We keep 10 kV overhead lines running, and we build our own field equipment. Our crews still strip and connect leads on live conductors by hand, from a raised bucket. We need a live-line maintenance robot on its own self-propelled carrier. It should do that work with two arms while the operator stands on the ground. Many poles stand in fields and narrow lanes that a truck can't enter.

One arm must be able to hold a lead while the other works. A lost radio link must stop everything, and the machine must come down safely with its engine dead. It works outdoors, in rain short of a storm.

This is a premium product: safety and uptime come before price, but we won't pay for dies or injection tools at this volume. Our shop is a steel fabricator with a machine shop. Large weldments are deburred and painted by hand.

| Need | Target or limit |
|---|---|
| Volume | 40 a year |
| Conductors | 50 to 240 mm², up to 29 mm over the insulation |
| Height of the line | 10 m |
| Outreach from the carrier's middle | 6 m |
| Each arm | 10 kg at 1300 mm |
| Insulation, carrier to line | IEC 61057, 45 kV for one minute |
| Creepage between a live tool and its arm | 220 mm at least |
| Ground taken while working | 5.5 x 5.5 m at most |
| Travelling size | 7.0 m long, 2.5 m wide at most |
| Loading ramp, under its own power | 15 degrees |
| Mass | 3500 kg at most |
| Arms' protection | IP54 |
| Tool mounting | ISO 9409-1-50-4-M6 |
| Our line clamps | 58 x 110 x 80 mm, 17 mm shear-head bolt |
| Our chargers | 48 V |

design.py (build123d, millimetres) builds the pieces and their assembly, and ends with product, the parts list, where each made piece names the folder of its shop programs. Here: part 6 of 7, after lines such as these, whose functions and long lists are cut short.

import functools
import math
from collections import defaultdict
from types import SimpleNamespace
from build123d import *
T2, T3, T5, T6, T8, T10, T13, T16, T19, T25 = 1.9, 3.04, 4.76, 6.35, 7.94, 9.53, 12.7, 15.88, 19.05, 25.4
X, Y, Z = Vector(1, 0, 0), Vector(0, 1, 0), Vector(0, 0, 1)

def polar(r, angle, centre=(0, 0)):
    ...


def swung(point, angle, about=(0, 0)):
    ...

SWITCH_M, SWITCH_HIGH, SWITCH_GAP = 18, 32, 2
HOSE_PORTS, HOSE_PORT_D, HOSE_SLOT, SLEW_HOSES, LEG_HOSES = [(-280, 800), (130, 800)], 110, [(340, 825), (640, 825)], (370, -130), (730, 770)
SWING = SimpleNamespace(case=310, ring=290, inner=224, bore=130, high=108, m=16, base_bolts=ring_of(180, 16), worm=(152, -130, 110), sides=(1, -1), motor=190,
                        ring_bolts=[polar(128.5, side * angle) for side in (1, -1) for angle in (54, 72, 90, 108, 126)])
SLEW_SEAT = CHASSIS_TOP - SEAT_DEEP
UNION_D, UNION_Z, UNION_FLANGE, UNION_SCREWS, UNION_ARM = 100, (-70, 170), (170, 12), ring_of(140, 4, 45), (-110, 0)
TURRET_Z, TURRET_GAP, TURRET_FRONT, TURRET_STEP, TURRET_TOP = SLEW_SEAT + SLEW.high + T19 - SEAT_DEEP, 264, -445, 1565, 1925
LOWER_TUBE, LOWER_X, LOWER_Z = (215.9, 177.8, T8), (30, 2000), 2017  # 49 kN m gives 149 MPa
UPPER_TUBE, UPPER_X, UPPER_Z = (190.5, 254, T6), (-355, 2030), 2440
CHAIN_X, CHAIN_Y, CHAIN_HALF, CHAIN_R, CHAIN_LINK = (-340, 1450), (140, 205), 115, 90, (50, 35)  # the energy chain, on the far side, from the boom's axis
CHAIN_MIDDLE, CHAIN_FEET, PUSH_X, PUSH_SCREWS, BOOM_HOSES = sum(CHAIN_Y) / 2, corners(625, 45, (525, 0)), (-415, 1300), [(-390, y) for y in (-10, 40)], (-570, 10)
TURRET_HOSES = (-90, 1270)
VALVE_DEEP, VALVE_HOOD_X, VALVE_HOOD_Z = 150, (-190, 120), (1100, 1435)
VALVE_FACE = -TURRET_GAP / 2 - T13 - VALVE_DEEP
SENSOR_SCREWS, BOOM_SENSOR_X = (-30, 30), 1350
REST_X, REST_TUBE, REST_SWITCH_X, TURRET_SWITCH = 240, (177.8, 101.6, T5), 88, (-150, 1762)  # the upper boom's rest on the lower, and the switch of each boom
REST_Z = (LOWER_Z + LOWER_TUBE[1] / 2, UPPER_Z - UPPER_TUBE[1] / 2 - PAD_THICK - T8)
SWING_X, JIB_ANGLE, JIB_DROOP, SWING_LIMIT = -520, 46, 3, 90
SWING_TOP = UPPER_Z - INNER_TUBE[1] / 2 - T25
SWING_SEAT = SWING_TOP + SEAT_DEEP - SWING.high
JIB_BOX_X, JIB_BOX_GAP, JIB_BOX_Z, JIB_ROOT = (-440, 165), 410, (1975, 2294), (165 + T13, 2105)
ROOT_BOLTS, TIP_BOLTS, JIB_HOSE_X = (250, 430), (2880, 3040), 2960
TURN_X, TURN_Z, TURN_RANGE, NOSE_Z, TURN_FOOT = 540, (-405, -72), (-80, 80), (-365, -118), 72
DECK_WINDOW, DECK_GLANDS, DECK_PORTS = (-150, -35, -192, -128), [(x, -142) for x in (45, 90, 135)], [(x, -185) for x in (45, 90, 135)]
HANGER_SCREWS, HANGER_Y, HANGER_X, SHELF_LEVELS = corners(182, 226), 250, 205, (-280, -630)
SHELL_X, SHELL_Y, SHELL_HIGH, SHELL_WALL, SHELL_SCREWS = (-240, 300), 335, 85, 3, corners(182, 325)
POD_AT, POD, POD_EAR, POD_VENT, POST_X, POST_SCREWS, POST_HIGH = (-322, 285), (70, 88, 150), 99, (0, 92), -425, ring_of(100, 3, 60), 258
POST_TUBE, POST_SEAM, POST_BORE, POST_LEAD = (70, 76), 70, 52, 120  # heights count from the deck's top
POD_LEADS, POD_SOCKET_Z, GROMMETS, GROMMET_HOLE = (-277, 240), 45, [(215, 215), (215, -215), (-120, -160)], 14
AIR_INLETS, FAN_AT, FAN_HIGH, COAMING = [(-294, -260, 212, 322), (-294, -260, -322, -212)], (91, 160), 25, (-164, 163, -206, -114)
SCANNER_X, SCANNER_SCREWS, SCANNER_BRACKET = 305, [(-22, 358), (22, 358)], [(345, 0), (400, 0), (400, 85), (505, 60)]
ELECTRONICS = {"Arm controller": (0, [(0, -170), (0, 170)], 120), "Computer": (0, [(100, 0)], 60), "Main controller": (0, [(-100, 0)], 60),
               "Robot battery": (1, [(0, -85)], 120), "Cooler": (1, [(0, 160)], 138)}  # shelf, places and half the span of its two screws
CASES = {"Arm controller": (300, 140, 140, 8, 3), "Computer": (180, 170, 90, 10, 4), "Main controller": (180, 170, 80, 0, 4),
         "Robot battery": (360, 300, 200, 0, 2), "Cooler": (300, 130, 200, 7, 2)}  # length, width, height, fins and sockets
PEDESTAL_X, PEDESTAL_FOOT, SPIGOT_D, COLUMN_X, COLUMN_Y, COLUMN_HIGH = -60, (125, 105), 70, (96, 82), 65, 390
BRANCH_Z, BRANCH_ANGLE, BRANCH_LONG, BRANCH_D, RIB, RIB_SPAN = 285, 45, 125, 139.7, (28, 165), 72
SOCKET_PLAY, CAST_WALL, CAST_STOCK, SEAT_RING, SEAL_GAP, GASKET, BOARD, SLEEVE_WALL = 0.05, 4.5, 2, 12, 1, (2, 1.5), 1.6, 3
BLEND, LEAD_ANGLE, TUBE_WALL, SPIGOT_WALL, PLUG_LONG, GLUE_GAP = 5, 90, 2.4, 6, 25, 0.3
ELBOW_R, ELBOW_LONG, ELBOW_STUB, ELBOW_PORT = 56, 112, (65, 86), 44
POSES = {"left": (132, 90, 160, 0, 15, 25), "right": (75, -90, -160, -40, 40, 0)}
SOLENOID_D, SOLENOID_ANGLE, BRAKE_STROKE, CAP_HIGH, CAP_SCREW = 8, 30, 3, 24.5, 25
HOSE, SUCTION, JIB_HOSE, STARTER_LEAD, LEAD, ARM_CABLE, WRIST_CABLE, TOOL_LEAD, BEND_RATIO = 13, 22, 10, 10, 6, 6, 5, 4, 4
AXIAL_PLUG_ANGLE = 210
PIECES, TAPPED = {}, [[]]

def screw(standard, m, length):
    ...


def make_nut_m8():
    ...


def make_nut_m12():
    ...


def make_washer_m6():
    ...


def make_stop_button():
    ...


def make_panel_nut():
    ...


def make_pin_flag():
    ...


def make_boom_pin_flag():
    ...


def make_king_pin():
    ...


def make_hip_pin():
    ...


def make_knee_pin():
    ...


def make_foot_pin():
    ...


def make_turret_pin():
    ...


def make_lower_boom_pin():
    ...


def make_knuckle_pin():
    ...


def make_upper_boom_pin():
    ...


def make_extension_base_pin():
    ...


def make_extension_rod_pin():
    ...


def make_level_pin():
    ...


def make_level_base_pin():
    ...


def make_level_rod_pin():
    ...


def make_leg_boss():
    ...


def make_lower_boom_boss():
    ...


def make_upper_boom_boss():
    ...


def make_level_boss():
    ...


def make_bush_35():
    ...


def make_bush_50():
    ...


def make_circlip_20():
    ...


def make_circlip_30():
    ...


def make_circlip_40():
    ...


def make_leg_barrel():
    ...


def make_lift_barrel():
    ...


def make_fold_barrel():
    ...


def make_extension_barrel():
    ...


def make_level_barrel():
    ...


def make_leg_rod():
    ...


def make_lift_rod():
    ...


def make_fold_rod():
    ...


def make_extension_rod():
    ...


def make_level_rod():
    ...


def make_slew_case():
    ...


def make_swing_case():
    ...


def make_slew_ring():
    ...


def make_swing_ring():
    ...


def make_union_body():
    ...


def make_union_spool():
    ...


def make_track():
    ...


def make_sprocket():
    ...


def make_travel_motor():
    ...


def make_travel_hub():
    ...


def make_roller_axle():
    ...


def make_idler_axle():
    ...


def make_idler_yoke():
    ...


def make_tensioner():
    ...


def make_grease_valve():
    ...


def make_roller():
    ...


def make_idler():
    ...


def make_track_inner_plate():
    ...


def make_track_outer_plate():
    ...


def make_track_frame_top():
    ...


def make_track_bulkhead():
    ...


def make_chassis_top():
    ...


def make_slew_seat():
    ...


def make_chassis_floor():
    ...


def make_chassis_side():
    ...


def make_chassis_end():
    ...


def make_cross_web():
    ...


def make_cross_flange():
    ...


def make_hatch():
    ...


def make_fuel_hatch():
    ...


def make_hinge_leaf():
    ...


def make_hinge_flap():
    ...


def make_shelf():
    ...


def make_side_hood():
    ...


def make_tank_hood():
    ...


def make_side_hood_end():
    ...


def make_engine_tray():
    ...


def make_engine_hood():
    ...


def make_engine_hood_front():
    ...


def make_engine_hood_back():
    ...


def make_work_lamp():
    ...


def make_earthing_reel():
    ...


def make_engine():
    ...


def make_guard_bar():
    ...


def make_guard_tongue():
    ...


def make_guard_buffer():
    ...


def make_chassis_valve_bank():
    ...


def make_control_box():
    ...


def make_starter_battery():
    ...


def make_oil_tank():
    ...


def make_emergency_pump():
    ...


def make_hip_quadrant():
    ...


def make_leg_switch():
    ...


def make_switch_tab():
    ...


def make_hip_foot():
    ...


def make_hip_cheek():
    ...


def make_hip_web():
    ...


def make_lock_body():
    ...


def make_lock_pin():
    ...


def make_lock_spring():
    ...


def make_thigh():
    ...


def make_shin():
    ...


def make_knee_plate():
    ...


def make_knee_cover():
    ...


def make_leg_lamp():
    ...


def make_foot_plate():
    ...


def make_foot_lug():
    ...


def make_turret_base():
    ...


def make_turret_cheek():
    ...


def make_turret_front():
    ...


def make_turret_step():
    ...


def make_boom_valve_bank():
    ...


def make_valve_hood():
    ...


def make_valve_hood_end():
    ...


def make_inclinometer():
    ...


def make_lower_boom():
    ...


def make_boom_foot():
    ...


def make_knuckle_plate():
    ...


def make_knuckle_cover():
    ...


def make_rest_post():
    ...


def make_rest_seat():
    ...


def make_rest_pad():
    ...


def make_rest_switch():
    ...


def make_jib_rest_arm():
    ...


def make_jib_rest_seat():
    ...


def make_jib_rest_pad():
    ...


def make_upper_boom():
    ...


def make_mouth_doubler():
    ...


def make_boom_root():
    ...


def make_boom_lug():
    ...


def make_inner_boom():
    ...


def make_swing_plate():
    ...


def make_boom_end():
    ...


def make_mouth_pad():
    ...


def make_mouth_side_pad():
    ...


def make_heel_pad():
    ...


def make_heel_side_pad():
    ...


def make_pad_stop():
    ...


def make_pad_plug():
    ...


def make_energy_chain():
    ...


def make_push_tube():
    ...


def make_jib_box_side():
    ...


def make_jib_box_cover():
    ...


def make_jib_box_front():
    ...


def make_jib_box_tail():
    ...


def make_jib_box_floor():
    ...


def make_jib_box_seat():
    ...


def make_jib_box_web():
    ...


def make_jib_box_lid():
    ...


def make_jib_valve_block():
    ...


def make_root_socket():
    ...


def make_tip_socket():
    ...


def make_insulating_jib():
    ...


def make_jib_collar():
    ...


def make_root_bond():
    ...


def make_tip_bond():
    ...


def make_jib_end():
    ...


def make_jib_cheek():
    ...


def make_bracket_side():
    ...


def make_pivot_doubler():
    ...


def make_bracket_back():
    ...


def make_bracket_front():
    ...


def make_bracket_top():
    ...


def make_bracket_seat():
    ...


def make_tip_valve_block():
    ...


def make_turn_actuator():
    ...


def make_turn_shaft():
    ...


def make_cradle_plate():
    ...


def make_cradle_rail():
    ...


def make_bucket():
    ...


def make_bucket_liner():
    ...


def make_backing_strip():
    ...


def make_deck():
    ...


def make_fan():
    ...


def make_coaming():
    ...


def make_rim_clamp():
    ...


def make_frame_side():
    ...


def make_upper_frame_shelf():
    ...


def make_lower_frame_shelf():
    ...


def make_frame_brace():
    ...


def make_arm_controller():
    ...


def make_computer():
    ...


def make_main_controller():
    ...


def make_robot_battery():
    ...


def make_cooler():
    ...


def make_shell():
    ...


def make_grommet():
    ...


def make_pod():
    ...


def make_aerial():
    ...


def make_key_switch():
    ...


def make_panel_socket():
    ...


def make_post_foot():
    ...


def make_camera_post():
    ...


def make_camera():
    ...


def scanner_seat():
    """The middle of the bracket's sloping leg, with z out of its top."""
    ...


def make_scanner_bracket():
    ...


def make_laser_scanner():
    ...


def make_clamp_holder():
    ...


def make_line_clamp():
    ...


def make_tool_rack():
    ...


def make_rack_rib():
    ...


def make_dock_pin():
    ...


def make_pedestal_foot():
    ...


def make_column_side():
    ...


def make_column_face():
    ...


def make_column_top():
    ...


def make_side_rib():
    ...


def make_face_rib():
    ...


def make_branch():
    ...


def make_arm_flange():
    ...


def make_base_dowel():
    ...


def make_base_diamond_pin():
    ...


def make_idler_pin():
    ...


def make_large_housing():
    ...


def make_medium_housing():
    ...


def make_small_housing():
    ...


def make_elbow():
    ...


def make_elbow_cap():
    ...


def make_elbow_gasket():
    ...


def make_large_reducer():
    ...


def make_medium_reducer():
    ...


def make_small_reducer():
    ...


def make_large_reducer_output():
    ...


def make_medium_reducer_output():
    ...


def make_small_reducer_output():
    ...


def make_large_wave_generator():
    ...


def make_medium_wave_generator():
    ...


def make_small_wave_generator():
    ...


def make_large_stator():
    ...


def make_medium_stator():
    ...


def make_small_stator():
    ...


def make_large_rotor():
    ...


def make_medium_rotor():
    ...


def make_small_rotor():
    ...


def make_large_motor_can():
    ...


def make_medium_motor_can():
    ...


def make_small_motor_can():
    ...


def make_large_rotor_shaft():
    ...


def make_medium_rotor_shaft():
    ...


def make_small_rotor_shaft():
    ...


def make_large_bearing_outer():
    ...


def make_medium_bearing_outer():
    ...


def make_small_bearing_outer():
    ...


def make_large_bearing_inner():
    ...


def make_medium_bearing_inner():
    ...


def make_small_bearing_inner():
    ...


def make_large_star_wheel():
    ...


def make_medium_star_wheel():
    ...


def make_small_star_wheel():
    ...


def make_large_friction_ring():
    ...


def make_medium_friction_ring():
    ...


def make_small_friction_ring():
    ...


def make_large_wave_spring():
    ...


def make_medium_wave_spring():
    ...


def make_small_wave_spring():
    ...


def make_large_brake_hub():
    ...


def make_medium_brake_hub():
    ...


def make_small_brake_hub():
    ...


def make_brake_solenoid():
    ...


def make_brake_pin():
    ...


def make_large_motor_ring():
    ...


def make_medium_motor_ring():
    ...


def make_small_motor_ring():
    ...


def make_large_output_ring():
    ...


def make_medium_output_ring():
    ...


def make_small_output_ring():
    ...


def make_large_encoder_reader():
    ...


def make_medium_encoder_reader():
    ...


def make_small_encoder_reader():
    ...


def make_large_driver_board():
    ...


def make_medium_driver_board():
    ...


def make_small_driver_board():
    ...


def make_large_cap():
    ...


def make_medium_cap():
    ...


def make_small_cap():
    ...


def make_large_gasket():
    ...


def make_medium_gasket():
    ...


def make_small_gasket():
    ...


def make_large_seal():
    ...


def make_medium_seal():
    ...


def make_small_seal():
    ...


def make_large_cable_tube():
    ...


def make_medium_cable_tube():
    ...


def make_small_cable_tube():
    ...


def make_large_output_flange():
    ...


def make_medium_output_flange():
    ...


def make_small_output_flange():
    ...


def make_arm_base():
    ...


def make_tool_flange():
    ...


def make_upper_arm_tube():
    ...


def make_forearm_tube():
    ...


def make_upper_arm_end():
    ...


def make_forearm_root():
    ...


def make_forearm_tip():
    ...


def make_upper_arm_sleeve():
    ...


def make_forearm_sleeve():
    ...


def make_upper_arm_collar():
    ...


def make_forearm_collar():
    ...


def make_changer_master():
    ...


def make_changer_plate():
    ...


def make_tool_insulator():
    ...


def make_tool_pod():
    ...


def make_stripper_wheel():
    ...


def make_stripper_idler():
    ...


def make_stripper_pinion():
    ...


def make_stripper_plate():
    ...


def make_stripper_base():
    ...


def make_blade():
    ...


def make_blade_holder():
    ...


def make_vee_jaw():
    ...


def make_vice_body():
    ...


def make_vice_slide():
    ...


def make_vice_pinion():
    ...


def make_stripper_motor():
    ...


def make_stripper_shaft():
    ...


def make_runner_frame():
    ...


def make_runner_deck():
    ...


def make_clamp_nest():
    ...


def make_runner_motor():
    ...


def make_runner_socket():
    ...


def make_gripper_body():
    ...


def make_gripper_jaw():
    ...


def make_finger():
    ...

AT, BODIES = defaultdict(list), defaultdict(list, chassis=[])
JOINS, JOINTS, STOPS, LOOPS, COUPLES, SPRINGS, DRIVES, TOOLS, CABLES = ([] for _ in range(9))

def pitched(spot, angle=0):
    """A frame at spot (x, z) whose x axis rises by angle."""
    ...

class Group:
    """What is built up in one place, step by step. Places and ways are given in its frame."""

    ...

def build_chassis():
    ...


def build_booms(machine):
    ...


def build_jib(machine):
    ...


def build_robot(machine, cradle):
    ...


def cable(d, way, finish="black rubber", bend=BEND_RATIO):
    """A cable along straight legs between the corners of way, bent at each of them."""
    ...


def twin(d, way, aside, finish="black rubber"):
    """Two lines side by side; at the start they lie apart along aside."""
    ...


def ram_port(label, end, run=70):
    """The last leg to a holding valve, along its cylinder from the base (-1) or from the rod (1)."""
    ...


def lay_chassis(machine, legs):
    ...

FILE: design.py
def lay_booms(machine, jib, bracket, control, supply):
    on = lambda body, y, *spots: machine.at(*((x, y, z) for x, z in spots), body=body)
    port = lambda dx, dz, y: machine.at(*((TURRET_HOSES[0] + dx, side, TURRET_HOSES[1] + dz) for side in (VALVE_FACE + VALVE_DEEP, y)), body="turret")
    under = lambda y: on("chassis", y, (0, 690), (0, SLEW_SEAT + UNION_Z[0]))  # all lines end on each side of the rotary union
    over = lambda y: on("turret", y, (-20, SLEW_SEAT + UNION_Z[1]), (-20, 1160))
    twin(HOSE, supply + machine.at((HOSE_PORTS[1][0], -40, 780), (HOSE_PORTS[1][0], 5, 690)) + under(5), Y)
    twin(HOSE, over(-15) + port(15, -28, -40)[::-1], X)
    cable(LEAD + 2, control + machine.at((110, 32, 690)) + under(32))
    cable(LEAD + 2, over(20) + port(38, -5, 20)[::-1])
    twin(HOSE, port(20, 22, 100) + on("turret", 100, (-40, 1520), (60, 1520)) + ram_port("lift", 1, 40), X)
    climb = lambda y: on("turret", y, (-255, 1500), (-255, 1640), (-400, 1760), (-400, 1925)) + on("lower boom", y, (-40, 1925), (50, 2010))
    knuckle = lambda y: on("lower boom", y, (2125, 2040), (2200, 2260))
    twin(HOSE, port(-10, 30, 70) + climb(70) + on("lower boom", 70, (2080, 2030), (2080, 2262), (1720, 2262)) + ram_port("fold", -1), X)
    cable(LEAD, port(0, 12, 15) + climb(92) + on("lower boom", 92, (2060, 2030), (2060, 2250), (1720, 2262)) + ram_port("fold", -1, 50))
    twin(HOSE, port(-28, 0, 45) + climb(35) + knuckle(35) + on("upper boom", 50, (2200, UPPER_Z + 50), (1910, UPPER_Z + 50)) + ram_port("extension", -1, 55), Z)
    cable(LEAD, port(0, 12, 15) + climb(15) + knuckle(15) + on("upper boom", 50, (2200, UPPER_Z - 50), (1850, UPPER_Z - 50)) + ram_port("extension", -1, 30))
    # the lines to the jib end on each side of the energy chain, which carries them through the stroke
    to_chain = lambda y, z: (knuckle(y) + on("upper boom", y, (2200, UPPER_Z + 150), (1850, UPPER_Z + 150))
                             + on("upper boom", CHAIN_MIDDLE, (1650, UPPER_Z + 150), (1560, UPPER_Z + z), (CHAIN_X[1], UPPER_Z + z)))
    from_chain = lambda dx, y, dz: (on("inner boom", CHAIN_MIDDLE + y, (PUSH_X[0], UPPER_Z + CHAIN_R), (BOOM_HOSES[0] + dx, UPPER_Z + CHAIN_R))
                                    + on("inner boom", CHAIN_MIDDLE - 30, (BOOM_HOSES[0] + dx, UPPER_Z + BOOM_HOSES[1] + dz))
                                    + on("inner boom", y, (BOOM_HOSES[0] + dx, UPPER_Z + BOOM_HOSES[1] + dz), (SWING_X, UPPER_Z - 70), (SWING_X, SWING_TOP - 20)))
    valve = lambda y, z: jib.at((-230, y, z), (-280, y, z))
    twin(HOSE, port(-15, -25, -53) + climb(-53) + to_chain(-53, -CHAIN_R), X)
    twin(HOSE, from_chain(0, -7, 4) + jib.at((0, 0, 2060)) + valve(10, 2060), Z)
    cable(LEAD + 2, port(0, 0, 0) + climb(0) + to_chain(0, 35 - CHAIN_R))
    cable(LEAD + 2, from_chain(10, 16, -14) + jib.at((0, 20, 2139), (-170, 55, 2139), (-225, 55, 2139)))
    for side in SWING.sides:
        y = -side * SWING.worm[0]
        twin(HOSE, jib.at((-330, 55 - side * 85, 2060), (-330, y - side * 25, 2060), (-270, y, 2140), (-270, y, SWING_SEAT + 9)), X)
    cable(LEAD - 1, jib.at((-225, 0, 2139), (-195, 0, 2139), (-195, 0, SWING_TOP - 65), (-SWING.case / 2, 0, SWING_TOP - 65)))
    beside = LOWER_TUBE[0] / 2 + 15
    outside = port(5, -8, 175) + on("turret", 175, (-250, 1700), (-250, 1830)) + on("lower boom", 140, (-100, 1930), (100, LOWER_Z - 30), (250, LOWER_Z + 80))
    cable(LEAD, outside + on("lower boom", beside + 8, (600, LOWER_Z + 80), (800, LOWER_Z)) + on("lower boom", beside, (1280, LOWER_Z), (BOOM_SENSOR_X - 21, LOWER_Z)))
    cable(LEAD - 1, outside + on("lower boom", 140, (REST_X + REST_SWITCH_X, REST_Z[0] + 50)) + on("lower boom", 0, *((REST_X + REST_SWITCH_X, REST_Z[1] - SWITCH_HIGH - drop) for drop in (50, 0))))
    cable(LEAD - 1, port(5, -8, 215) + on("turret", 215, TURRET_SWITCH) + on("turret", TURRET_GAP / 2 + T13 + SWITCH_HIGH, TURRET_SWITCH))
    cable(LEAD, on("lower boom", beside, (BOOM_SENSOR_X + 21, LOWER_Z), (1450, LOWER_Z)) + on("lower boom", 140, (1560, LOWER_Z), (2150, 2120), (2170, 2400))
          + on("upper boom", 140, (2050, 2500)) + on("upper boom", UPPER_TUBE[0] / 2 + 16, (1750, 2490), (1450, UPPER_Z), (BOOM_SENSOR_X + 21, UPPER_Z)))

    along = Group("jib", jib.frame * pitched(JIB_ROOT, -JIB_DROOP), "jib")  # only non-conductive hoses, SAE 100R7, cross the jib
    for side in (-1, 1):
        hose = valve(70 + side * 30, 2030)[::-1] + jib.at((60, side * 14, 2075)) + along.at((200, side * 14, -30), (JIB_HOSE_X + side * 8, side * 10, -30), (JIB_HOSE_X + side * 8, side * 10, -160))
        twin(JIB_HOSE, hose + bracket.at((60, side * 25, 60), (50, side * 25, -85), (190, side * 25, -85)), jib.way(Y))
    top = NOSE_Z[1] - 8
    twin(JIB_HOSE, bracket.at((340, 40, top + 50), (400, 40, top + 50), (420, 20, top + 20), (TURN_X - 60, 20, top + 20)), bracket.way(Y))
    cable(LEAD - 1, bracket.at((340, -40, top + 50), (400, -40, top + 50), (420, -20, top + 20), (TURN_X - 60, -20, top + 20)))  # the bucket's encoder
    twin(JIB_HOSE, bracket.at((340, 0, top + 70), (390, 0, top + 70), (390, 0, -260), (90, 50, -260)) + ram_port("level", 1, 80), bracket.way(Y))


def board_plugs(j):
    """Where the through cable and the side cable meet a driver board, as (x, y) in the joint."""
    reach = 6 * j.cable
    return polar(reach, AXIAL_PLUG_ANGLE), (j.gap_r - reach, 0)


def lead_plug(j, angle):
    return polar(j.can_d / 2 - 3, angle)


def lay_arm(robot, arm, side):
    def through(joint):
        """From the board, round the cap's room and out through the hollow shaft."""
        j, (plug, _) = joint.size, board_plugs(joint.size)
        face = j.rim - BOARD
        return joint.at((*plug, face), (*plug, face - 16), (0, 0, face - 16)) + joint.output.at((0, 0, j.floor + 3))

    def stub(joint):
        """From the board, up beside the motor and out through the stub."""
        j, (_, plug) = joint.size, board_plugs(joint.size)
        face = j.rim - BOARD
        return joint.at((*plug, face), (*plug, face - 16), (j.gap_r, 0, face - 16), (j.gap_r, 0, j.stub[0]))

    joints, level = arm.joints, SHELF_LEVELS[0] + 154
    riser = robot.at((PEDESTAL_X, side * 10, T13 + T16 + BRANCH_Z - COLUMN_Y + 10), (PEDESTAL_X, side * 10, -60), (-125, side * 170, -60), (-125, side * 170, level))
    cable(ARM_CABLE + 2, through(joints[0]) + riser)
    cable(ARM_CABLE, stub(joints[0]) + through(joints[1])[::-1])
    cable(ARM_CABLE, stub(joints[1]) + stub(joints[2])[::-1])
    cable(WRIST_CABLE, through(joints[2]) + arm.elbow.at((0, 0, ELBOW_STUB[0])) + stub(joints[3])[::-1])
    for inner, outer in zip(joints[3:], joints[4:]):
        cable(WRIST_CABLE, through(inner) + stub(outer)[::-1])
    cable(WRIST_CABLE, through(joints[5]) + arm.hand.at((0, 0, -4)))
    for joint in joints:
        j = joint.size
        groove, edge, plug, face = j.can_d / 2 - 1.2, j.can_d / 2 + 5.5, math.hypot(*lead_plug(j, 0)), j.rim - BOARD
        phases = [(j.wire, LEAD_ANGLE, k * j.wire, j.stator / 2 - 3, j.lead_z, "red plastic") for k in (-1, 0, 1)]
        for d, angle, aside, start, z, colour in (*phases, (1.2, SOLENOID_ANGLE, 0, min(j.star_r + 14, groove), j.star_top - T2 / 2, "blue plastic")):
            way = [(start, z)] * (start < groove) + [(groove, z), (groove, j.rim + 12), (edge, j.rim + 3), (edge, face - 13), (plug, face - 13), (plug, face)]
            cable(d, joint.at(*((*swung((r, aside), angle), level) for r, level in way)), colour, 3)


def lay_robot(robot):
    def socket(piece, k, place=0, lift=35):
        (level, places, _), (long, _, high, _, count) = ELECTRONICS[piece], CASES[piece]
        x, y = places[place][0] + 25 - long / 2, places[place][1] + (k - (count - 1) / 2) * 35
        return robot.at(*((x, y, SHELF_LEVELS[level] + high + 14 + up) for up in (0, lift)))

    back = lambda y: robot.at((-235, y, SHELF_LEVELS[0] - 70), (-235, y, -85))
    over_liner = lambda hole: robot.at((-235, hole[1], -48), (*hole, -8))
    for place, side in enumerate((-1, 1)):
        cable(10, socket("Robot battery", 0, lift=60) + back(side * 130) + socket("Arm controller", 1 - side, place, 45)[::-1], "#e8701e rubber")
        cable(LEAD, socket("Main controller", 1) + socket("Arm controller", 1 + side, place)[::-1])
        for end, top in ((1, POD[2] - (42 if side > 0 else 14)), (-1, POD[2] - 14)):
            hole, y = (POD_LEADS[0], side * (POD_LEADS[1] + 4 * end)), side * (POD_AT[1] + end * 42)
            cable(5, socket("Main controller", 2 + (side > 0), lift=70) + over_liner(hole) + robot.at((*hole, T13 + 30), (POD_AT[0], y, T13 + 60), (POD_AT[0], y, T13 + top)))
        hole, panel = (POD_LEADS[0], side * (POD_LEADS[1] + 25)), (side * POD_AT[1], T13 + POD_SOCKET_Z)
        source = socket("Computer", 2, lift=60) if side > 0 else socket("Robot battery", 1, lift=60) + back(-90)  # service network, and charging
        cable(LEAD, source + robot.at((-235, side * 215, -85)) + over_liner(hole) + robot.at((*hole, panel[1]), (POD_AT[0] - 20, *panel), (POD_AT[0] - POD[0] + 14, *panel)))
        scanner, gland = Group("scanner", robot.frame * Pos(SCANNER_X, 0, T13) * Rot(0, 0, 90 - 90 * side) * scanner_seat(), "bucket"), DECK_GLANDS[2 - place]
        grommet = GROMMETS[1 - place]
        cable(LEAD, socket("Computer", place, lift=90) + robot.at((*gland, -60), (*gland, T13 + 30), (*grommet, T13 + 40), (*grommet, T13 + SHELL_HIGH + 45)) + scanner.at((0, -85, 12), (0, -51.5, 12)))
    cable(8, socket("Robot battery", 1, lift=60) + back(-50) + socket("Main controller", 0)[::-1], "#e8701e rubber")
    cable(LEAD, socket("Main controller", 2) + socket("Computer", 2)[::-1])
    cable(LEAD, socket("Cooler", 0, lift=60) + back(70) + socket("Main controller", 3)[::-1])
    twin(10, socket("Cooler", 1, lift=50) + robot.at((235, 170, SHELF_LEVELS[0] - 80), (240, 40, SHELF_LEVELS[0] + 45), (190, 40, SHELF_LEVELS[0] + 45)), robot.way(Y), "clear")
    cable(TOOL_LEAD, socket("Main controller", 3, lift=60) + robot.at((*DECK_GLANDS[0], -60), (*DECK_GLANDS[0], T13 + 35), (FAN_AT[0] + 10, -110, T13 + 35), (FAN_AT[0] + 10, 60, T13 + 12), (FAN_AT[0] + 10, FAN_AT[1] - 40, T13 + 12)))
    grommet, post = GROMMETS[2], T13 + POST_LEAD
    cable(LEAD, socket("Computer", 3, lift=70) + robot.at((*grommet, -70), (*grommet, T13 + SHELL_HIGH + 40), (-215, -130, post), (-270, 0, post), (POST_X, 0, post), (POST_X, 0, T13 + POST_HIGH)))


def build():
    machine, legs = build_chassis()
    build_booms(machine)
    jib, bracket, cradle = build_jib(machine)
    robot, arms = build_robot(machine, cradle)
    lay_booms(machine, jib, bracket, *lay_chassis(machine, legs))
    lay_robot(robot)
    for arm, side in zip(arms, (1, -1)):
        lay_arm(robot, arm, side)
    return machine.steps


def arms_at(*poses):
    return {f"{name} J{k}": angle for name, pose in zip(POSES, poses) for k, angle in enumerate(pose, 1)}


if __name__ == "__main__":
    order = build()
    assembly = Compound(children=[
        *[place * make_chassis_floor() for place in AT["Chassis floor"]],  # Chassis floor
        *[place * make_chassis_end() for place in AT["Chassis end"]],  # Chassis end
        *[place * make_chassis_side() for place in AT["Chassis side"]],  # Chassis side
        *[place * make_slew_seat() for place in AT["Slew seat"]],  # Slew seat
        *[place * make_chassis_top() for place in AT["Chassis top"]],  # Chassis top
        *[place * make_cross_web() for place in AT["Cross web"]],  # Cross web
        *[place * make_cross_flange() for place in AT["Cross flange"]],  # Cross flange
        *[place * make_shelf() for place in AT["Shelf"]],  # Shelf
        *[place * make_engine_tray() for place in AT["Engine tray"]],  # Engine tray
        *[place * make_guard_tongue() for place in AT["Guard tongue"]],  # Guard tongue
        *[place * make_guard_bar() for place in AT["Guard bar"]],  # Guard bar
        *[place * make_nut_m12() for place in AT["Nut M12"]],  # Nut M12
        *[place * make_guard_buffer() for place in AT["Guard buffer"]],  # Guard buffer
        *[place * make_nut_m8() for place in AT["Nut M8"]],  # Nut M8
        *[place * make_engine() for place in AT["Engine"]],  # Engine
        *[place * make_starter_battery() for place in AT["Starter battery"]],  # Starter battery
        *[place * make_control_box() for place in AT["Control box"]],  # Control box
        *[place * make_chassis_valve_bank() for place in AT["Chassis valve bank"]],  # Chassis valve bank
        *[place * make_oil_tank() for place in AT["Oil tank"]],  # Oil tank
        *[place * make_emergency_pump() for place in AT["Emergency pump"]],  # Emergency pump
        *[place * make_track_inner_plate() for place in AT["Track inner plate"]],  # Track inner plate
        *[place * make_track_bulkhead() for place in AT["Track bulkhead"]],  # Track bulkhead
        *[place * make_track_frame_top() for place in AT["Track frame top"]],  # Track frame top
        *[place * make_track_outer_plate() for place in AT["Track outer plate"]],  # Track outer plate
        *[place * make_travel_motor() for place in AT["Travel motor"]],  # Travel motor
        *[place * make_travel_hub() for place in AT["Travel hub"]],  # Travel hub
        *[place * make_sprocket() for place in AT["Sprocket"]],  # Sprocket
        *[place * make_idler_axle() for place in AT["Idler axle"]],  # Idler axle
        *[place * make_idler() for place in AT["Idler"]],  # Idler
        *[place * make_idler_yoke() for place in AT["Idler yoke"]],  # Idler yoke
        *[place * make_tensioner() for place in AT["Tensioner"]],  # Tensioner
        *[place * make_grease_valve() for place in AT["Grease valve"]],  # Grease valve
        *[place * make_roller_axle() for place in AT["Roller axle"]],  # Roller axle
        *[place * make_roller() for place in AT["Roller"]],  # Roller
        *[place * make_track() for place in AT["Track"]],  # Track
        *[place * make_engine_hood() for place in AT["Engine hood"]],  # Engine hood
        *[place * make_engine_hood_front() for place in AT["Engine hood front"]],  # Engine hood front
        *[place * make_engine_hood_back() for place in AT["Engine hood back"]],  # Engine hood back
        *[place * make_fuel_hatch() for place in AT["Fuel hatch"]],  # Fuel hatch
        *[place * make_hinge_leaf() for place in AT["Hinge leaf"]],  # Hinge leaf
        *[place * make_hinge_flap() for place in AT["Hinge flap"]],  # Hinge flap
        *[place * make_aerial() for place in AT["Aerial"]],  # Aerial
        *[place * make_panel_nut() for place in AT["Panel nut"]],  # Panel nut
        *[place * make_work_lamp() for place in AT["Work lamp"]],  # Work lamp
        *[place * make_earthing_reel() for place in AT["Earthing reel"]],  # Earthing reel
        *[place * make_hip_foot() for place in AT["Hip foot"]],  # Hip foot
        *[place * make_hip_web() for place in AT["Hip web"]],  # Hip web
        *[place * make_hip_cheek() for place in AT["Hip cheek"]],  # Hip cheek
        *[place * make_hip_quadrant() for place in AT["Hip quadrant"]],  # Hip quadrant
        *[place * make_king_pin() for place in AT["King pin"]],  # King pin
        *[place * make_circlip_40() for place in AT["Circlip 40"]],  # Circlip 40
        *[place * make_leg_switch() for place in AT["Leg switch"]],  # Leg switch
        *[place * make_switch_tab() for place in AT["Switch tab"]],  # Switch tab
        *[place * make_leg_lamp() for place in AT["Leg lamp"]],  # Leg lamp
        *[place * make_lock_body() for place in AT["Lock body"]],  # Lock body
        *[place * make_lock_pin() for place in AT["Lock pin"]],  # Lock pin
        *[place * make_lock_spring() for place in AT["Lock spring"]],  # Lock spring
        *[place * make_thigh() for place in AT["Thigh"]],  # Thigh
        *[place * make_shin() for place in AT["Shin"]],  # Shin
        *[place * make_knee_plate() for place in AT["Knee plate"]],  # Knee plate
        *[place * make_knee_cover() for place in AT["Knee cover"]],  # Knee cover
        *[place * make_leg_boss() for place in AT["Leg boss"]],  # Leg boss
        *[place * make_bush_35() for place in AT["Bush 35"]],  # Bush 35
        *[place * make_foot_plate() for place in AT["Foot plate"]],  # Foot plate
        *[place * make_foot_lug() for place in AT["Foot lug"]],  # Foot lug
        *[place * make_foot_pin() for place in AT["Foot pin"]],  # Foot pin
        *[place * make_circlip_20() for place in AT["Circlip 20"]],  # Circlip 20
        *[place * make_hip_pin() for place in AT["Hip pin"]],  # Hip pin
        *[place * make_pin_flag() for place in AT["Pin flag"]],  # Pin flag
        *[place * make_leg_barrel() for place in AT["Leg barrel"]],  # Leg barrel
        *[place * make_leg_rod() for place in AT["Leg rod"]],  # Leg rod
        *[place * make_knee_pin() for place in AT["Knee pin"]],  # Knee pin
        *[place * make_side_hood() for place in AT["Side hood"]],  # Side hood
        *[place * make_tank_hood() for place in AT["Tank hood"]],  # Tank hood
        *[place * make_side_hood_end() for place in AT["Side hood end"]],  # Side hood end
        *[place * make_hatch() for place in AT["Hatch"]],  # Hatch
        *[place * make_stop_button() for place in AT["Stop button"]],  # Stop button
        *[place * make_key_switch() for place in AT["Key switch"]],  # Key switch
        *[place * make_panel_socket() for place in AT["Panel socket"]],  # Panel socket
        *[place * make_slew_case() for place in AT["Slew case"]],  # Slew case
        *[place * make_slew_ring() for place in AT["Slew ring"]],  # Slew ring
        *[place * make_turret_base() for place in AT["Turret base"]],  # Turret base
        *[place * make_turret_cheek() for place in AT["Turret cheek"]],  # Turret cheek
        *[place * make_turret_front() for place in AT["Turret front"]],  # Turret front
        *[place * make_turret_step() for place in AT["Turret step"]],  # Turret step
        *[place * make_union_body() for place in AT["Union body"]],  # Union body
        *[place * make_union_spool() for place in AT["Union spool"]],  # Union spool
        *[place * make_boom_valve_bank() for place in AT["Boom valve bank"]],  # Boom valve bank
        *[place * make_valve_hood() for place in AT["Valve hood"]],  # Valve hood
        *[place * make_valve_hood_end() for place in AT["Valve hood end"]],  # Valve hood end
        *[place * make_lift_barrel() for place in AT["Lift barrel"]],  # Lift barrel
        *[place * make_lift_rod() for place in AT["Lift rod"]],  # Lift rod
        *[place * make_turret_pin() for place in AT["Turret pin"]],  # Turret pin
        *[place * make_boom_pin_flag() for place in AT["Boom pin flag"]],  # Boom pin flag
        *[place * make_lower_boom() for place in AT["Lower boom"]],  # Lower boom
        *[place * make_boom_foot() for place in AT["Boom foot"]],  # Boom foot
        *[place * make_lower_boom_boss() for place in AT["Lower boom boss"]],  # Lower boom boss
        *[place * make_knuckle_plate() for place in AT["Knuckle plate"]],  # Knuckle plate
        *[place * make_knuckle_cover() for place in AT["Knuckle cover"]],  # Knuckle cover
        *[place * make_rest_post() for place in AT["Rest post"]],  # Rest post
        *[place * make_rest_seat() for place in AT["Rest seat"]],  # Rest seat
        *[place * make_rest_pad() for place in AT["Rest pad"]],  # Rest pad
        *[place * make_rest_switch() for place in AT["Rest switch"]],  # Rest switch
        *[place * make_jib_rest_arm() for place in AT["Jib rest arm"]],  # Jib rest arm
        *[place * make_jib_rest_seat() for place in AT["Jib rest seat"]],  # Jib rest seat
        *[place * make_jib_rest_pad() for place in AT["Jib rest pad"]],  # Jib rest pad
        *[place * make_bush_50() for place in AT["Bush 50"]],  # Bush 50
        *[place * make_inclinometer() for place in AT["Inclinometer"]],  # Inclinometer
        *[place * make_lower_boom_pin() for place in AT["Lower boom pin"]],  # Lower boom pin
        *[place * make_fold_barrel() for place in AT["Fold barrel"]],  # Fold barrel
        *[place * make_fold_rod() for place in AT["Fold rod"]],  # Fold rod
        *[place * make_knuckle_pin() for place in AT["Knuckle pin"]],  # Knuckle pin
        *[place * make_inner_boom() for place in AT["Inner boom"]],  # Inner boom
        *[place * make_swing_plate() for place in AT["Swing plate"]],  # Swing plate
        *[place * make_boom_end() for place in AT["Boom end"]],  # Boom end
        *[place * make_pad_stop() for place in AT["Pad stop"]],  # Pad stop
        *[place * make_heel_side_pad() for place in AT["Heel side pad"]],  # Heel side pad
        *[place * make_washer_m6() for place in AT["Washer M6"]],  # Washer M6
        *[place * make_heel_pad() for place in AT["Heel pad"]],  # Heel pad
        *[place * make_extension_barrel() for place in AT["Extension barrel"]],  # Extension barrel
        *[place * make_extension_rod() for place in AT["Extension rod"]],  # Extension rod
        *[place * make_extension_rod_pin() for place in AT["Extension rod pin"]],  # Extension rod pin
        *[place * make_circlip_30() for place in AT["Circlip 30"]],  # Circlip 30
        *[place * make_upper_boom() for place in AT["Upper boom"]],  # Upper boom
        *[place * make_boom_root() for place in AT["Boom root"]],  # Boom root
        *[place * make_upper_boom_boss() for place in AT["Upper boom boss"]],  # Upper boom boss
        *[place * make_boom_lug() for place in AT["Boom lug"]],  # Boom lug
        *[place * make_mouth_doubler() for place in AT["Mouth doubler"]],  # Mouth doubler
        *[place * make_mouth_side_pad() for place in AT["Mouth side pad"]],  # Mouth side pad
        *[place * make_mouth_pad() for place in AT["Mouth pad"]],  # Mouth pad
        *[place * make_pad_plug() for place in AT["Pad plug"]],  # Pad plug
        *[place * make_extension_base_pin() for place in AT["Extension base pin"]],  # Extension base pin
        *[place * make_energy_chain() for place in AT["Energy chain"]],  # Energy chain
        *[place * make_push_tube() for place in AT["Push tube"]],  # Push tube
        *[place * make_upper_boom_pin() for place in AT["Upper boom pin"]],  # Upper boom pin
        *[place * make_jib_box_front() for place in AT["Jib box front"]],  # Jib box front
        *[place * make_jib_box_floor() for place in AT["Jib box floor"]],  # Jib box floor
        *[place * make_jib_box_seat() for place in AT["Jib box seat"]],  # Jib box seat
        *[place * make_jib_box_web() for place in AT["Jib box web"]],  # Jib box web
        *[place * make_jib_box_tail() for place in AT["Jib box tail"]],  # Jib box tail
        *[place * make_jib_box_side() for place in AT["Jib box side"]],  # Jib box side
        *[place * make_root_socket() for place in AT["Root socket"]],  # Root socket
        *[place * make_tip_socket() for place in AT["Tip socket"]],  # Tip socket
        *[place * make_jib_end() for place in AT["Jib end"]],  # Jib end
        *[place * make_jib_cheek() for place in AT["Jib cheek"]],  # Jib cheek
        *[place * make_level_boss() for place in AT["Level boss"]],  # Level boss
        *[place * make_insulating_jib() for place in AT["Insulating jib"]],  # Insulating jib
        *[place * make_jib_collar() for place in AT["Jib collar"]],  # Jib collar
        *[place * make_root_bond() for place in AT["Root bond"]],  # Root bond
        *[place * make_tip_bond() for place in AT["Tip bond"]],  # Tip bond
        *[place * make_jib_valve_block() for place in AT["Jib valve block"]],  # Jib valve block
        *[place * make_swing_case() for place in AT["Swing case"]],  # Swing case

        *[place * make_swing_ring() for place in AT["Swing ring"]],  # Swing ring
        *[place * make_jib_box_lid() for place in AT["Jib box lid"]],  # Jib box lid
        *[place * make_jib_box_cover() for place in AT["Jib box cover"]],  # Jib box cover
        *[place * make_bracket_seat() for place in AT["Bracket seat"]],  # Bracket seat
        *[place * make_bracket_side() for place in AT["Bracket side"]],  # Bracket side
        *[place * make_pivot_doubler() for place in AT["Pivot doubler"]],  # Pivot doubler
        *[place * make_bracket_top() for place in AT["Bracket top"]],  # Bracket top
        *[place * make_bracket_back() for place in AT["Bracket back"]],  # Bracket back
        *[place * make_bracket_front() for place in AT["Bracket front"]],  # Bracket front
        *[place * make_tip_valve_block() for place in AT["Tip valve block"]],  # Tip valve block
        *[place * make_turn_actuator() for place in AT["Turn actuator"]],  # Turn actuator
        *[place * make_turn_shaft() for place in AT["Turn shaft"]],  # Turn shaft
        *[place * make_level_barrel() for place in AT["Level barrel"]],  # Level barrel
        *[place * make_level_rod() for place in AT["Level rod"]],  # Level rod
        *[place * make_level_base_pin() for place in AT["Level base pin"]],  # Level base pin
        *[place * make_cradle_plate() for place in AT["Cradle plate"]],  # Cradle plate
        *[place * make_cradle_rail() for place in AT["Cradle rail"]],  # Cradle rail
        *[place * make_level_pin() for place in AT["Level pin"]],  # Level pin
        *[place * make_level_rod_pin() for place in AT["Level rod pin"]],  # Level rod pin
        *[place * make_bucket() for place in AT["Bucket"]],  # Bucket
        *[place * make_backing_strip() for place in AT["Backing strip"]],  # Backing strip
        *[place * make_bucket_liner() for place in AT["Bucket liner"]],  # Bucket liner
        *[place * make_deck() for place in AT["Deck"]],  # Deck
        *[place * make_upper_frame_shelf() for place in AT["Upper frame shelf"]],  # Upper frame shelf
        *[place * make_lower_frame_shelf() for place in AT["Lower frame shelf"]],  # Lower frame shelf
        *[place * make_frame_side() for place in AT["Frame side"]],  # Frame side
        *[place * make_frame_brace() for place in AT["Frame brace"]],  # Frame brace
        *[place * make_arm_controller() for place in AT["Arm controller"]],  # Arm controller
        *[place * make_computer() for place in AT["Computer"]],  # Computer
        *[place * make_main_controller() for place in AT["Main controller"]],  # Main controller
        *[place * make_robot_battery() for place in AT["Robot battery"]],  # Robot battery
        *[place * make_cooler() for place in AT["Cooler"]],  # Cooler
        *[place * make_tool_rack() for place in AT["Tool rack"]],  # Tool rack
        *[place * make_rack_rib() for place in AT["Rack rib"]],  # Rack rib
        *[place * make_dock_pin() for place in AT["Dock pin"]],  # Dock pin
        *[place * make_coaming() for place in AT["Coaming"]],  # Coaming
        *[place * make_fan() for place in AT["Fan"]],  # Fan
        *[place * make_shell() for place in AT["Shell"]],  # Shell
        *[place * make_grommet() for place in AT["Grommet"]],  # Grommet
        *[place * make_pod() for place in AT["Pod"]],  # Pod
        *[place * make_clamp_holder() for place in AT["Clamp holder"]],  # Clamp holder
        *[place * make_line_clamp() for place in AT["Line clamp"]],  # Line clamp
        *[place * make_scanner_bracket() for place in AT["Scanner bracket"]],  # Scanner bracket
        *[place * make_laser_scanner() for place in AT["Laser scanner"]],  # Laser scanner
        *[place * make_post_foot() for place in AT["Post foot"]],  # Post foot
        *[place * make_camera_post() for place in AT["Camera post"]],  # Camera post
        *[place * make_camera() for place in AT["Camera"]],  # Camera
        *[place * make_pedestal_foot() for place in AT["Pedestal foot"]],  # Pedestal foot
        *[place * make_column_face() for place in AT["Column face"]],  # Column face
        *[place * make_column_side() for place in AT["Column side"]],  # Column side
        *[place * make_column_top() for place in AT["Column top"]],  # Column top
        *[place * make_face_rib() for place in AT["Face rib"]],  # Face rib
        *[place * make_side_rib() for place in AT["Side rib"]],  # Side rib
        *[place * make_branch() for place in AT["Branch"]],  # Branch
        *[place * make_arm_flange() for place in AT["Arm flange"]],  # Arm flange
        *[place * make_base_dowel() for place in AT["Base dowel"]],  # Base dowel
        *[place * make_base_diamond_pin() for place in AT["Base diamond pin"]],  # Base diamond pin
        *[place * make_large_reducer() for place in AT["Large reducer"]],  # Large reducer
        *[place * make_large_reducer_output() for place in AT["Large reducer output"]],  # Large reducer output
        *[place * make_large_wave_generator() for place in AT["Large wave generator"]],  # Large wave generator
        *[place * make_large_rotor_shaft() for place in AT["Large rotor shaft"]],  # Large rotor shaft
        *[place * make_large_rotor() for place in AT["Large rotor"]],  # Large rotor
        *[place * make_large_motor_can() for place in AT["Large motor can"]],  # Large motor can
        *[place * make_large_stator() for place in AT["Large stator"]],  # Large stator
        *[place * make_large_bearing_outer() for place in AT["Large bearing outer"]],  # Large bearing outer
        *[place * make_large_bearing_inner() for place in AT["Large bearing inner"]],  # Large bearing inner
        *[place * make_large_friction_ring() for place in AT["Large friction ring"]],  # Large friction ring
        *[place * make_large_star_wheel() for place in AT["Large star wheel"]],  # Large star wheel
        *[place * make_large_wave_spring() for place in AT["Large wave spring"]],  # Large wave spring
        *[place * make_large_brake_hub() for place in AT["Large brake hub"]],  # Large brake hub
        *[place * make_large_motor_ring() for place in AT["Large motor ring"]],  # Large motor ring
        *[place * make_brake_solenoid() for place in AT["Brake solenoid"]],  # Brake solenoid
        *[place * make_brake_pin() for place in AT["Brake pin"]],  # Brake pin
        *[place * make_large_housing() for place in AT["Large housing"]],  # Large housing
        *[place * make_large_seal() for place in AT["Large seal"]],  # Large seal
        *[place * make_arm_base() for place in AT["Arm base"]],  # Arm base
        *[place * make_large_cable_tube() for place in AT["Large cable tube"]],  # Large cable tube
        *[place * make_large_output_ring() for place in AT["Large output ring"]],  # Large output ring
        *[place * make_large_driver_board() for place in AT["Large driver board"]],  # Large driver board
        *[place * make_large_encoder_reader() for place in AT["Large encoder reader"]],  # Large encoder reader
        *[place * make_large_gasket() for place in AT["Large gasket"]],  # Large gasket
        *[place * make_large_cap() for place in AT["Large cap"]],  # Large cap
        *[place * make_large_output_flange() for place in AT["Large output flange"]],  # Large output flange
        *[place * make_medium_reducer() for place in AT["Medium reducer"]],  # Medium reducer
        *[place * make_medium_reducer_output() for place in AT["Medium reducer output"]],  # Medium reducer output
        *[place * make_medium_wave_generator() for place in AT["Medium wave generator"]],  # Medium wave generator
        *[place * make_medium_rotor_shaft() for place in AT["Medium rotor shaft"]],  # Medium rotor shaft
        *[place * make_medium_rotor() for place in AT["Medium rotor"]],  # Medium rotor
        *[place * make_medium_motor_can() for place in AT["Medium motor can"]],  # Medium motor can
        *[place * make_medium_stator() for place in AT["Medium stator"]],  # Medium stator
        *[place * make_medium_bearing_outer() for place in AT["Medium bearing outer"]],  # Medium bearing outer
        *[place * make_medium_bearing_inner() for place in AT["Medium bearing inner"]],  # Medium bearing inner
        *[place * make_medium_friction_ring() for place in AT["Medium friction ring"]],  # Medium friction ring
        *[place * make_medium_star_wheel() for place in AT["Medium star wheel"]],  # Medium star wheel
        *[place * make_medium_wave_spring() for place in AT["Medium wave spring"]],  # Medium wave spring
        *[place * make_medium_brake_hub() for place in AT["Medium brake hub"]],  # Medium brake hub
        *[place * make_medium_motor_ring() for place in AT["Medium motor ring"]],  # Medium motor ring
        *[place * make_medium_housing() for place in AT["Medium housing"]],  # Medium housing
        *[place * make_medium_seal() for place in AT["Medium seal"]],  # Medium seal
        *[place * make_medium_output_flange() for place in AT["Medium output flange"]],  # Medium output flange
        *[place * make_medium_cable_tube() for place in AT["Medium cable tube"]],  # Medium cable tube
        *[place * make_medium_output_ring() for place in AT["Medium output ring"]],  # Medium output ring
        *[place * make_medium_driver_board() for place in AT["Medium driver board"]],  # Medium driver board
        *[place * make_medium_encoder_reader() for place in AT["Medium encoder reader"]],  # Medium encoder reader
        *[place * make_medium_gasket() for place in AT["Medium gasket"]],  # Medium gasket
        *[place * make_medium_cap() for place in AT["Medium cap"]],  # Medium cap
        *[place * make_small_reducer() for place in AT["Small reducer"]],  # Small reducer
        *[place * make_small_reducer_output() for place in AT["Small reducer output"]],  # Small reducer output
        *[place * make_small_wave_generator() for place in AT["Small wave generator"]],  # Small wave generator
        *[place * make_small_rotor_shaft() for place in AT["Small rotor shaft"]],  # Small rotor shaft
        *[place * make_small_rotor() for place in AT["Small rotor"]],  # Small rotor
        *[place * make_small_motor_can() for place in AT["Small motor can"]],  # Small motor can
        *[place * make_small_stator() for place in AT["Small stator"]],  # Small stator
        *[place * make_small_bearing_outer() for place in AT["Small bearing outer"]],  # Small bearing outer
        *[place * make_small_bearing_inner() for place in AT["Small bearing inner"]],  # Small bearing inner
        *[place * make_small_friction_ring() for place in AT["Small friction ring"]],  # Small friction ring
        *[place * make_small_star_wheel() for place in AT["Small star wheel"]],  # Small star wheel
        *[place * make_small_wave_spring() for place in AT["Small wave spring"]],  # Small wave spring
        *[place * make_small_brake_hub() for place in AT["Small brake hub"]],  # Small brake hub
        *[place * make_small_motor_ring() for place in AT["Small motor ring"]],  # Small motor ring
        *[place * make_small_housing() for place in AT["Small housing"]],  # Small housing
        *[place * make_small_seal() for place in AT["Small seal"]],  # Small seal
        *[place * make_small_output_flange() for place in AT["Small output flange"]],  # Small output flange
        *[place * make_small_cable_tube() for place in AT["Small cable tube"]],  # Small cable tube
        *[place * make_small_output_ring() for place in AT["Small output ring"]],  # Small output ring
        *[place * make_small_driver_board() for place in AT["Small driver board"]],  # Small driver board
        *[place * make_small_encoder_reader() for place in AT["Small encoder reader"]],  # Small encoder reader
        *[place * make_small_gasket() for place in AT["Small gasket"]],  # Small gasket
        *[place * make_small_cap() for place in AT["Small cap"]],  # Small cap
        *[place * make_tool_flange() for place in AT["Tool flange"]],  # Tool flange
        *[place * make_upper_arm_tube() for place in AT["Upper arm tube"]],  # Upper arm tube
        *[place * make_upper_arm_sleeve() for place in AT["Upper arm sleeve"]],  # Upper arm sleeve
        *[place * make_upper_arm_end() for place in AT["Upper arm end"]],  # Upper arm end
        *[place * make_elbow() for place in AT["Elbow"]],  # Elbow
        *[place * make_elbow_gasket() for place in AT["Elbow gasket"]],  # Elbow gasket
        *[place * make_elbow_cap() for place in AT["Elbow cap"]],  # Elbow cap
        *[place * make_forearm_tube() for place in AT["Forearm tube"]],  # Forearm tube
        *[place * make_forearm_sleeve() for place in AT["Forearm sleeve"]],  # Forearm sleeve
        *[place * make_upper_arm_collar() for place in AT["Upper arm collar"]],  # Upper arm collar
        *[place * make_forearm_collar() for place in AT["Forearm collar"]],  # Forearm collar
        *[place * make_forearm_root() for place in AT["Forearm root"]],  # Forearm root
        *[place * make_forearm_tip() for place in AT["Forearm tip"]],  # Forearm tip
        *[place * make_changer_master() for place in AT["Changer master"]],  # Changer master
        *[place * make_rim_clamp() for place in AT["Rim clamp"]],  # Rim clamp
        *[place * make_changer_plate() for place in AT["Changer plate"]],  # Changer plate
        *[place * make_tool_insulator() for place in AT["Tool insulator"]],  # Tool insulator
        *[place * make_stripper_base() for place in AT["Stripper base"]],  # Stripper base
        *[place * make_stripper_plate() for place in AT["Stripper plate"]],  # Stripper plate
        *[place * make_stripper_motor() for place in AT["Stripper motor"]],  # Stripper motor
        *[place * make_stripper_shaft() for place in AT["Stripper shaft"]],  # Stripper shaft
        *[place * make_stripper_wheel() for place in AT["Stripper wheel"]],  # Stripper wheel
        *[place * make_idler_pin() for place in AT["Idler pin"]],  # Idler pin
        *[place * make_stripper_idler() for place in AT["Stripper idler"]],  # Stripper idler
        *[place * make_stripper_pinion() for place in AT["Stripper pinion"]],  # Stripper pinion
        *[place * make_tool_pod() for place in AT["Tool pod"]],  # Tool pod
        *[place * make_blade_holder() for place in AT["Blade holder"]],  # Blade holder
        *[place * make_blade() for place in AT["Blade"]],  # Blade
        *[place * make_vice_body() for place in AT["Vice body"]],  # Vice body
        *[place * make_vice_slide() for place in AT["Vice slide"]],  # Vice slide
        *[place * make_vice_pinion() for place in AT["Vice pinion"]],  # Vice pinion
        *[place * make_vee_jaw() for place in AT["Vee jaw"]],  # Vee jaw
        *[place * make_gripper_body() for place in AT["Gripper body"]],  # Gripper body
        *[place * make_gripper_jaw() for place in AT["Gripper jaw"]],  # Gripper jaw
        *[place * make_finger() for place in AT["Finger"]],  # Finger
        *[place * make_runner_frame() for place in AT["Runner frame"]],  # Runner frame
        *[place * make_runner_deck() for place in AT["Runner deck"]],  # Runner deck
        *[place * make_runner_motor() for place in AT["Runner motor"]],  # Runner motor
        *[place * make_runner_socket() for place in AT["Runner socket"]],  # Runner socket
        *[place * make_clamp_nest() for place in AT["Clamp nest"]],  # Clamp nest
        *[place * screw("ISO4017", 8, 25) for place in AT["Hexagon bolt M8x25"]],  # Hexagon bolt M8x25
        *[place * screw("ISO4017", 10, 25) for place in AT["Hexagon bolt M10x25"]],  # Hexagon bolt M10x25
        *[place * screw("ISO4017", 8, 16) for place in AT["Hexagon bolt M8x16"]],  # Hexagon bolt M8x16
        *[place * screw("ISO4762", 12, 25) for place in AT["Cap screw M12x25"]],  # Cap screw M12x25
        *[place * screw("ISO4762", 16, 45) for place in AT["Cap screw M16x45"]],  # Cap screw M16x45
        *[place * screw("ISO4017", 12, 200) for place in AT["Hexagon bolt M12x200"]],  # Hexagon bolt M12x200
        *[place * screw("ISO4017", 12, 30) for place in AT["Hexagon bolt M12x30"]],  # Hexagon bolt M12x30
        *[place * screw("ISO4017", 12, 25) for place in AT["Hexagon bolt M12x25"]],  # Hexagon bolt M12x25
        *[place * screw("ISO7380", 4, 6) for place in AT["Button screw M4x6"]],  # Button screw M4x6
        *[place * screw("ISO7380", 6, 10) for place in AT["Button screw M6x10"]],  # Button screw M6x10
        *[place * screw("ISO4762", 16, 100) for place in AT["Cap screw M16x100"]],  # Cap screw M16x100
        *[place * screw("ISO4762", 10, 25) for place in AT["Cap screw M10x25"]],  # Cap screw M10x25
        *[place * screw("ISO4017", 12, 20) for place in AT["Hexagon bolt M12x20"]],  # Hexagon bolt M12x20
        *[place * screw("ISO4762", 6, 12) for place in AT["Cap screw M6x12"]],  # Cap screw M6x12
        *[place * screw("ISO7380", 6, 12) for place in AT["Button screw M6x12"]],  # Button screw M6x12
        *[place * screw("ISO7380", 8, 16) for place in AT["Button screw M8x16"]],  # Button screw M8x16
        *[place * screw("ISO4762", 16, 80) for place in AT["Cap screw M16x80"]],  # Cap screw M16x80
        *[place * screw("ISO4762", 8, 16) for place in AT["Cap screw M8x16"]],  # Cap screw M8x16
        *[place * screw("ISO4017", 8, 14) for place in AT["Hexagon bolt M8x14"]],  # Hexagon bolt M8x14
        *[place * screw("ISO4762", 6, 14) for place in AT["Cap screw M6x14"]],  # Cap screw M6x14
        *[place * screw("ISO4762", 8, 20) for place in AT["Cap screw M8x20"]],  # Cap screw M8x20
        *[place * screw("ISO4762", 4, 30) for place in AT["Cap screw M4x30"]],  # Cap screw M4x30
        *[place * screw("ISO7380", 5, 12) for place in AT["Button screw M5x12"]],  # Button screw M5x12
        *[place * screw("ISO4762", 6, 16) for place in AT["Cap screw M6x16"]],  # Cap screw M6x16
        *[place * screw("ISO4762", 5, 16) for place in AT["Cap screw M5x16"]],  # Cap screw M5x16
        *[place * screw("ISO4762", 6, 20) for place in AT["Cap screw M6x20"]],  # Cap screw M6x20
        *[place * screw("ISO4762", 5, 14) for place in AT["Cap screw M5x14"]],  # Cap screw M5x14
        *[place * screw("ISO4762", 10, 28) for place in AT["Cap screw M10x28"]],  # Cap screw M10x28
        *[place * screw("ISO4762", 4, 85) for place in AT["Cap screw M4x85"]],  # Cap screw M4x85
        *[place * screw("ISO4762", 4, 70) for place in AT["Cap screw M4x70"]],  # Cap screw M4x70
        *[place * screw("ISO4762", 5, 20) for place in AT["Cap screw M5x20"]],  # Cap screw M5x20
        *[place * screw("ISO4762", 3, 25) for place in AT["Cap screw M3x25"]],  # Cap screw M3x25
        *[place * screw("ISO4762", 3, 65) for place in AT["Cap screw M3x65"]],  # Cap screw M3x65
        *[place * screw("ISO4762", 4, 16) for place in AT["Cap screw M4x16"]],  # Cap screw M4x16
        *[place * screw("ISO4762", 3, 50) for place in AT["Cap screw M3x50"]],  # Cap screw M3x50
        *[place * screw("ISO4762", 5, 12) for place in AT["Cap screw M5x12"]],  # Cap screw M5x12
        *[place * screw("ISO10642", 5, 12) for place in AT["Countersunk screw M5x12"]],  # Countersunk screw M5x12
        *[place * screw("ISO4762", 8, 30) for place in AT["Cap screw M8x30"]],  # Cap screw M8x30
        *[place * screw("ISO4762", 3, 12) for place in AT["Cap screw M3x12"]],  # Cap screw M3x12
        *[place * screw("ISO10642", 4, 10) for place in AT["Countersunk screw M4x10"]],  # Countersunk screw M4x10
        *[place * screw("ISO4762", 10, 45) for place in AT["Cap screw M10x45"]],  # Cap screw M10x45
        *[place * screw("ISO10642", 4, 12) for place in AT["Countersunk screw M4x12"]],  # Countersunk screw M4x12
        *[place * screw("ISO4762", 5, 25) for place in AT["Cap screw M5x25"]],  # Cap screw M5x25
        *[place * screw("ISO4762", 4, 10) for place in AT["Cap screw M4x10"]],  # Cap screw M4x10
        *[place * screw("ISO4762", 5, 30) for place in AT["Cap screw M5x30"]],  # Cap screw M5x30
        *[place * screw("ISO4762", 4, 14) for place in AT["Cap screw M4x14"]],  # Cap screw M4x14
        *[place * screw("ISO4762", 10, 30) for place in AT["Cap screw M10x30"]],  # Cap screw M10x30
    ])
    product = {
        "name": "Live-line maintenance robot on a tracked spider carrier",
        "yearly": 40,

        "pieces": PIECES, "bodies": BODIES, "joins": JOINS, "joints": JOINTS, "stops": STOPS, "loops": LOOPS, "couples": COUPLES, "springs": SPRINGS, "drives": DRIVES, "tools": TOOLS,
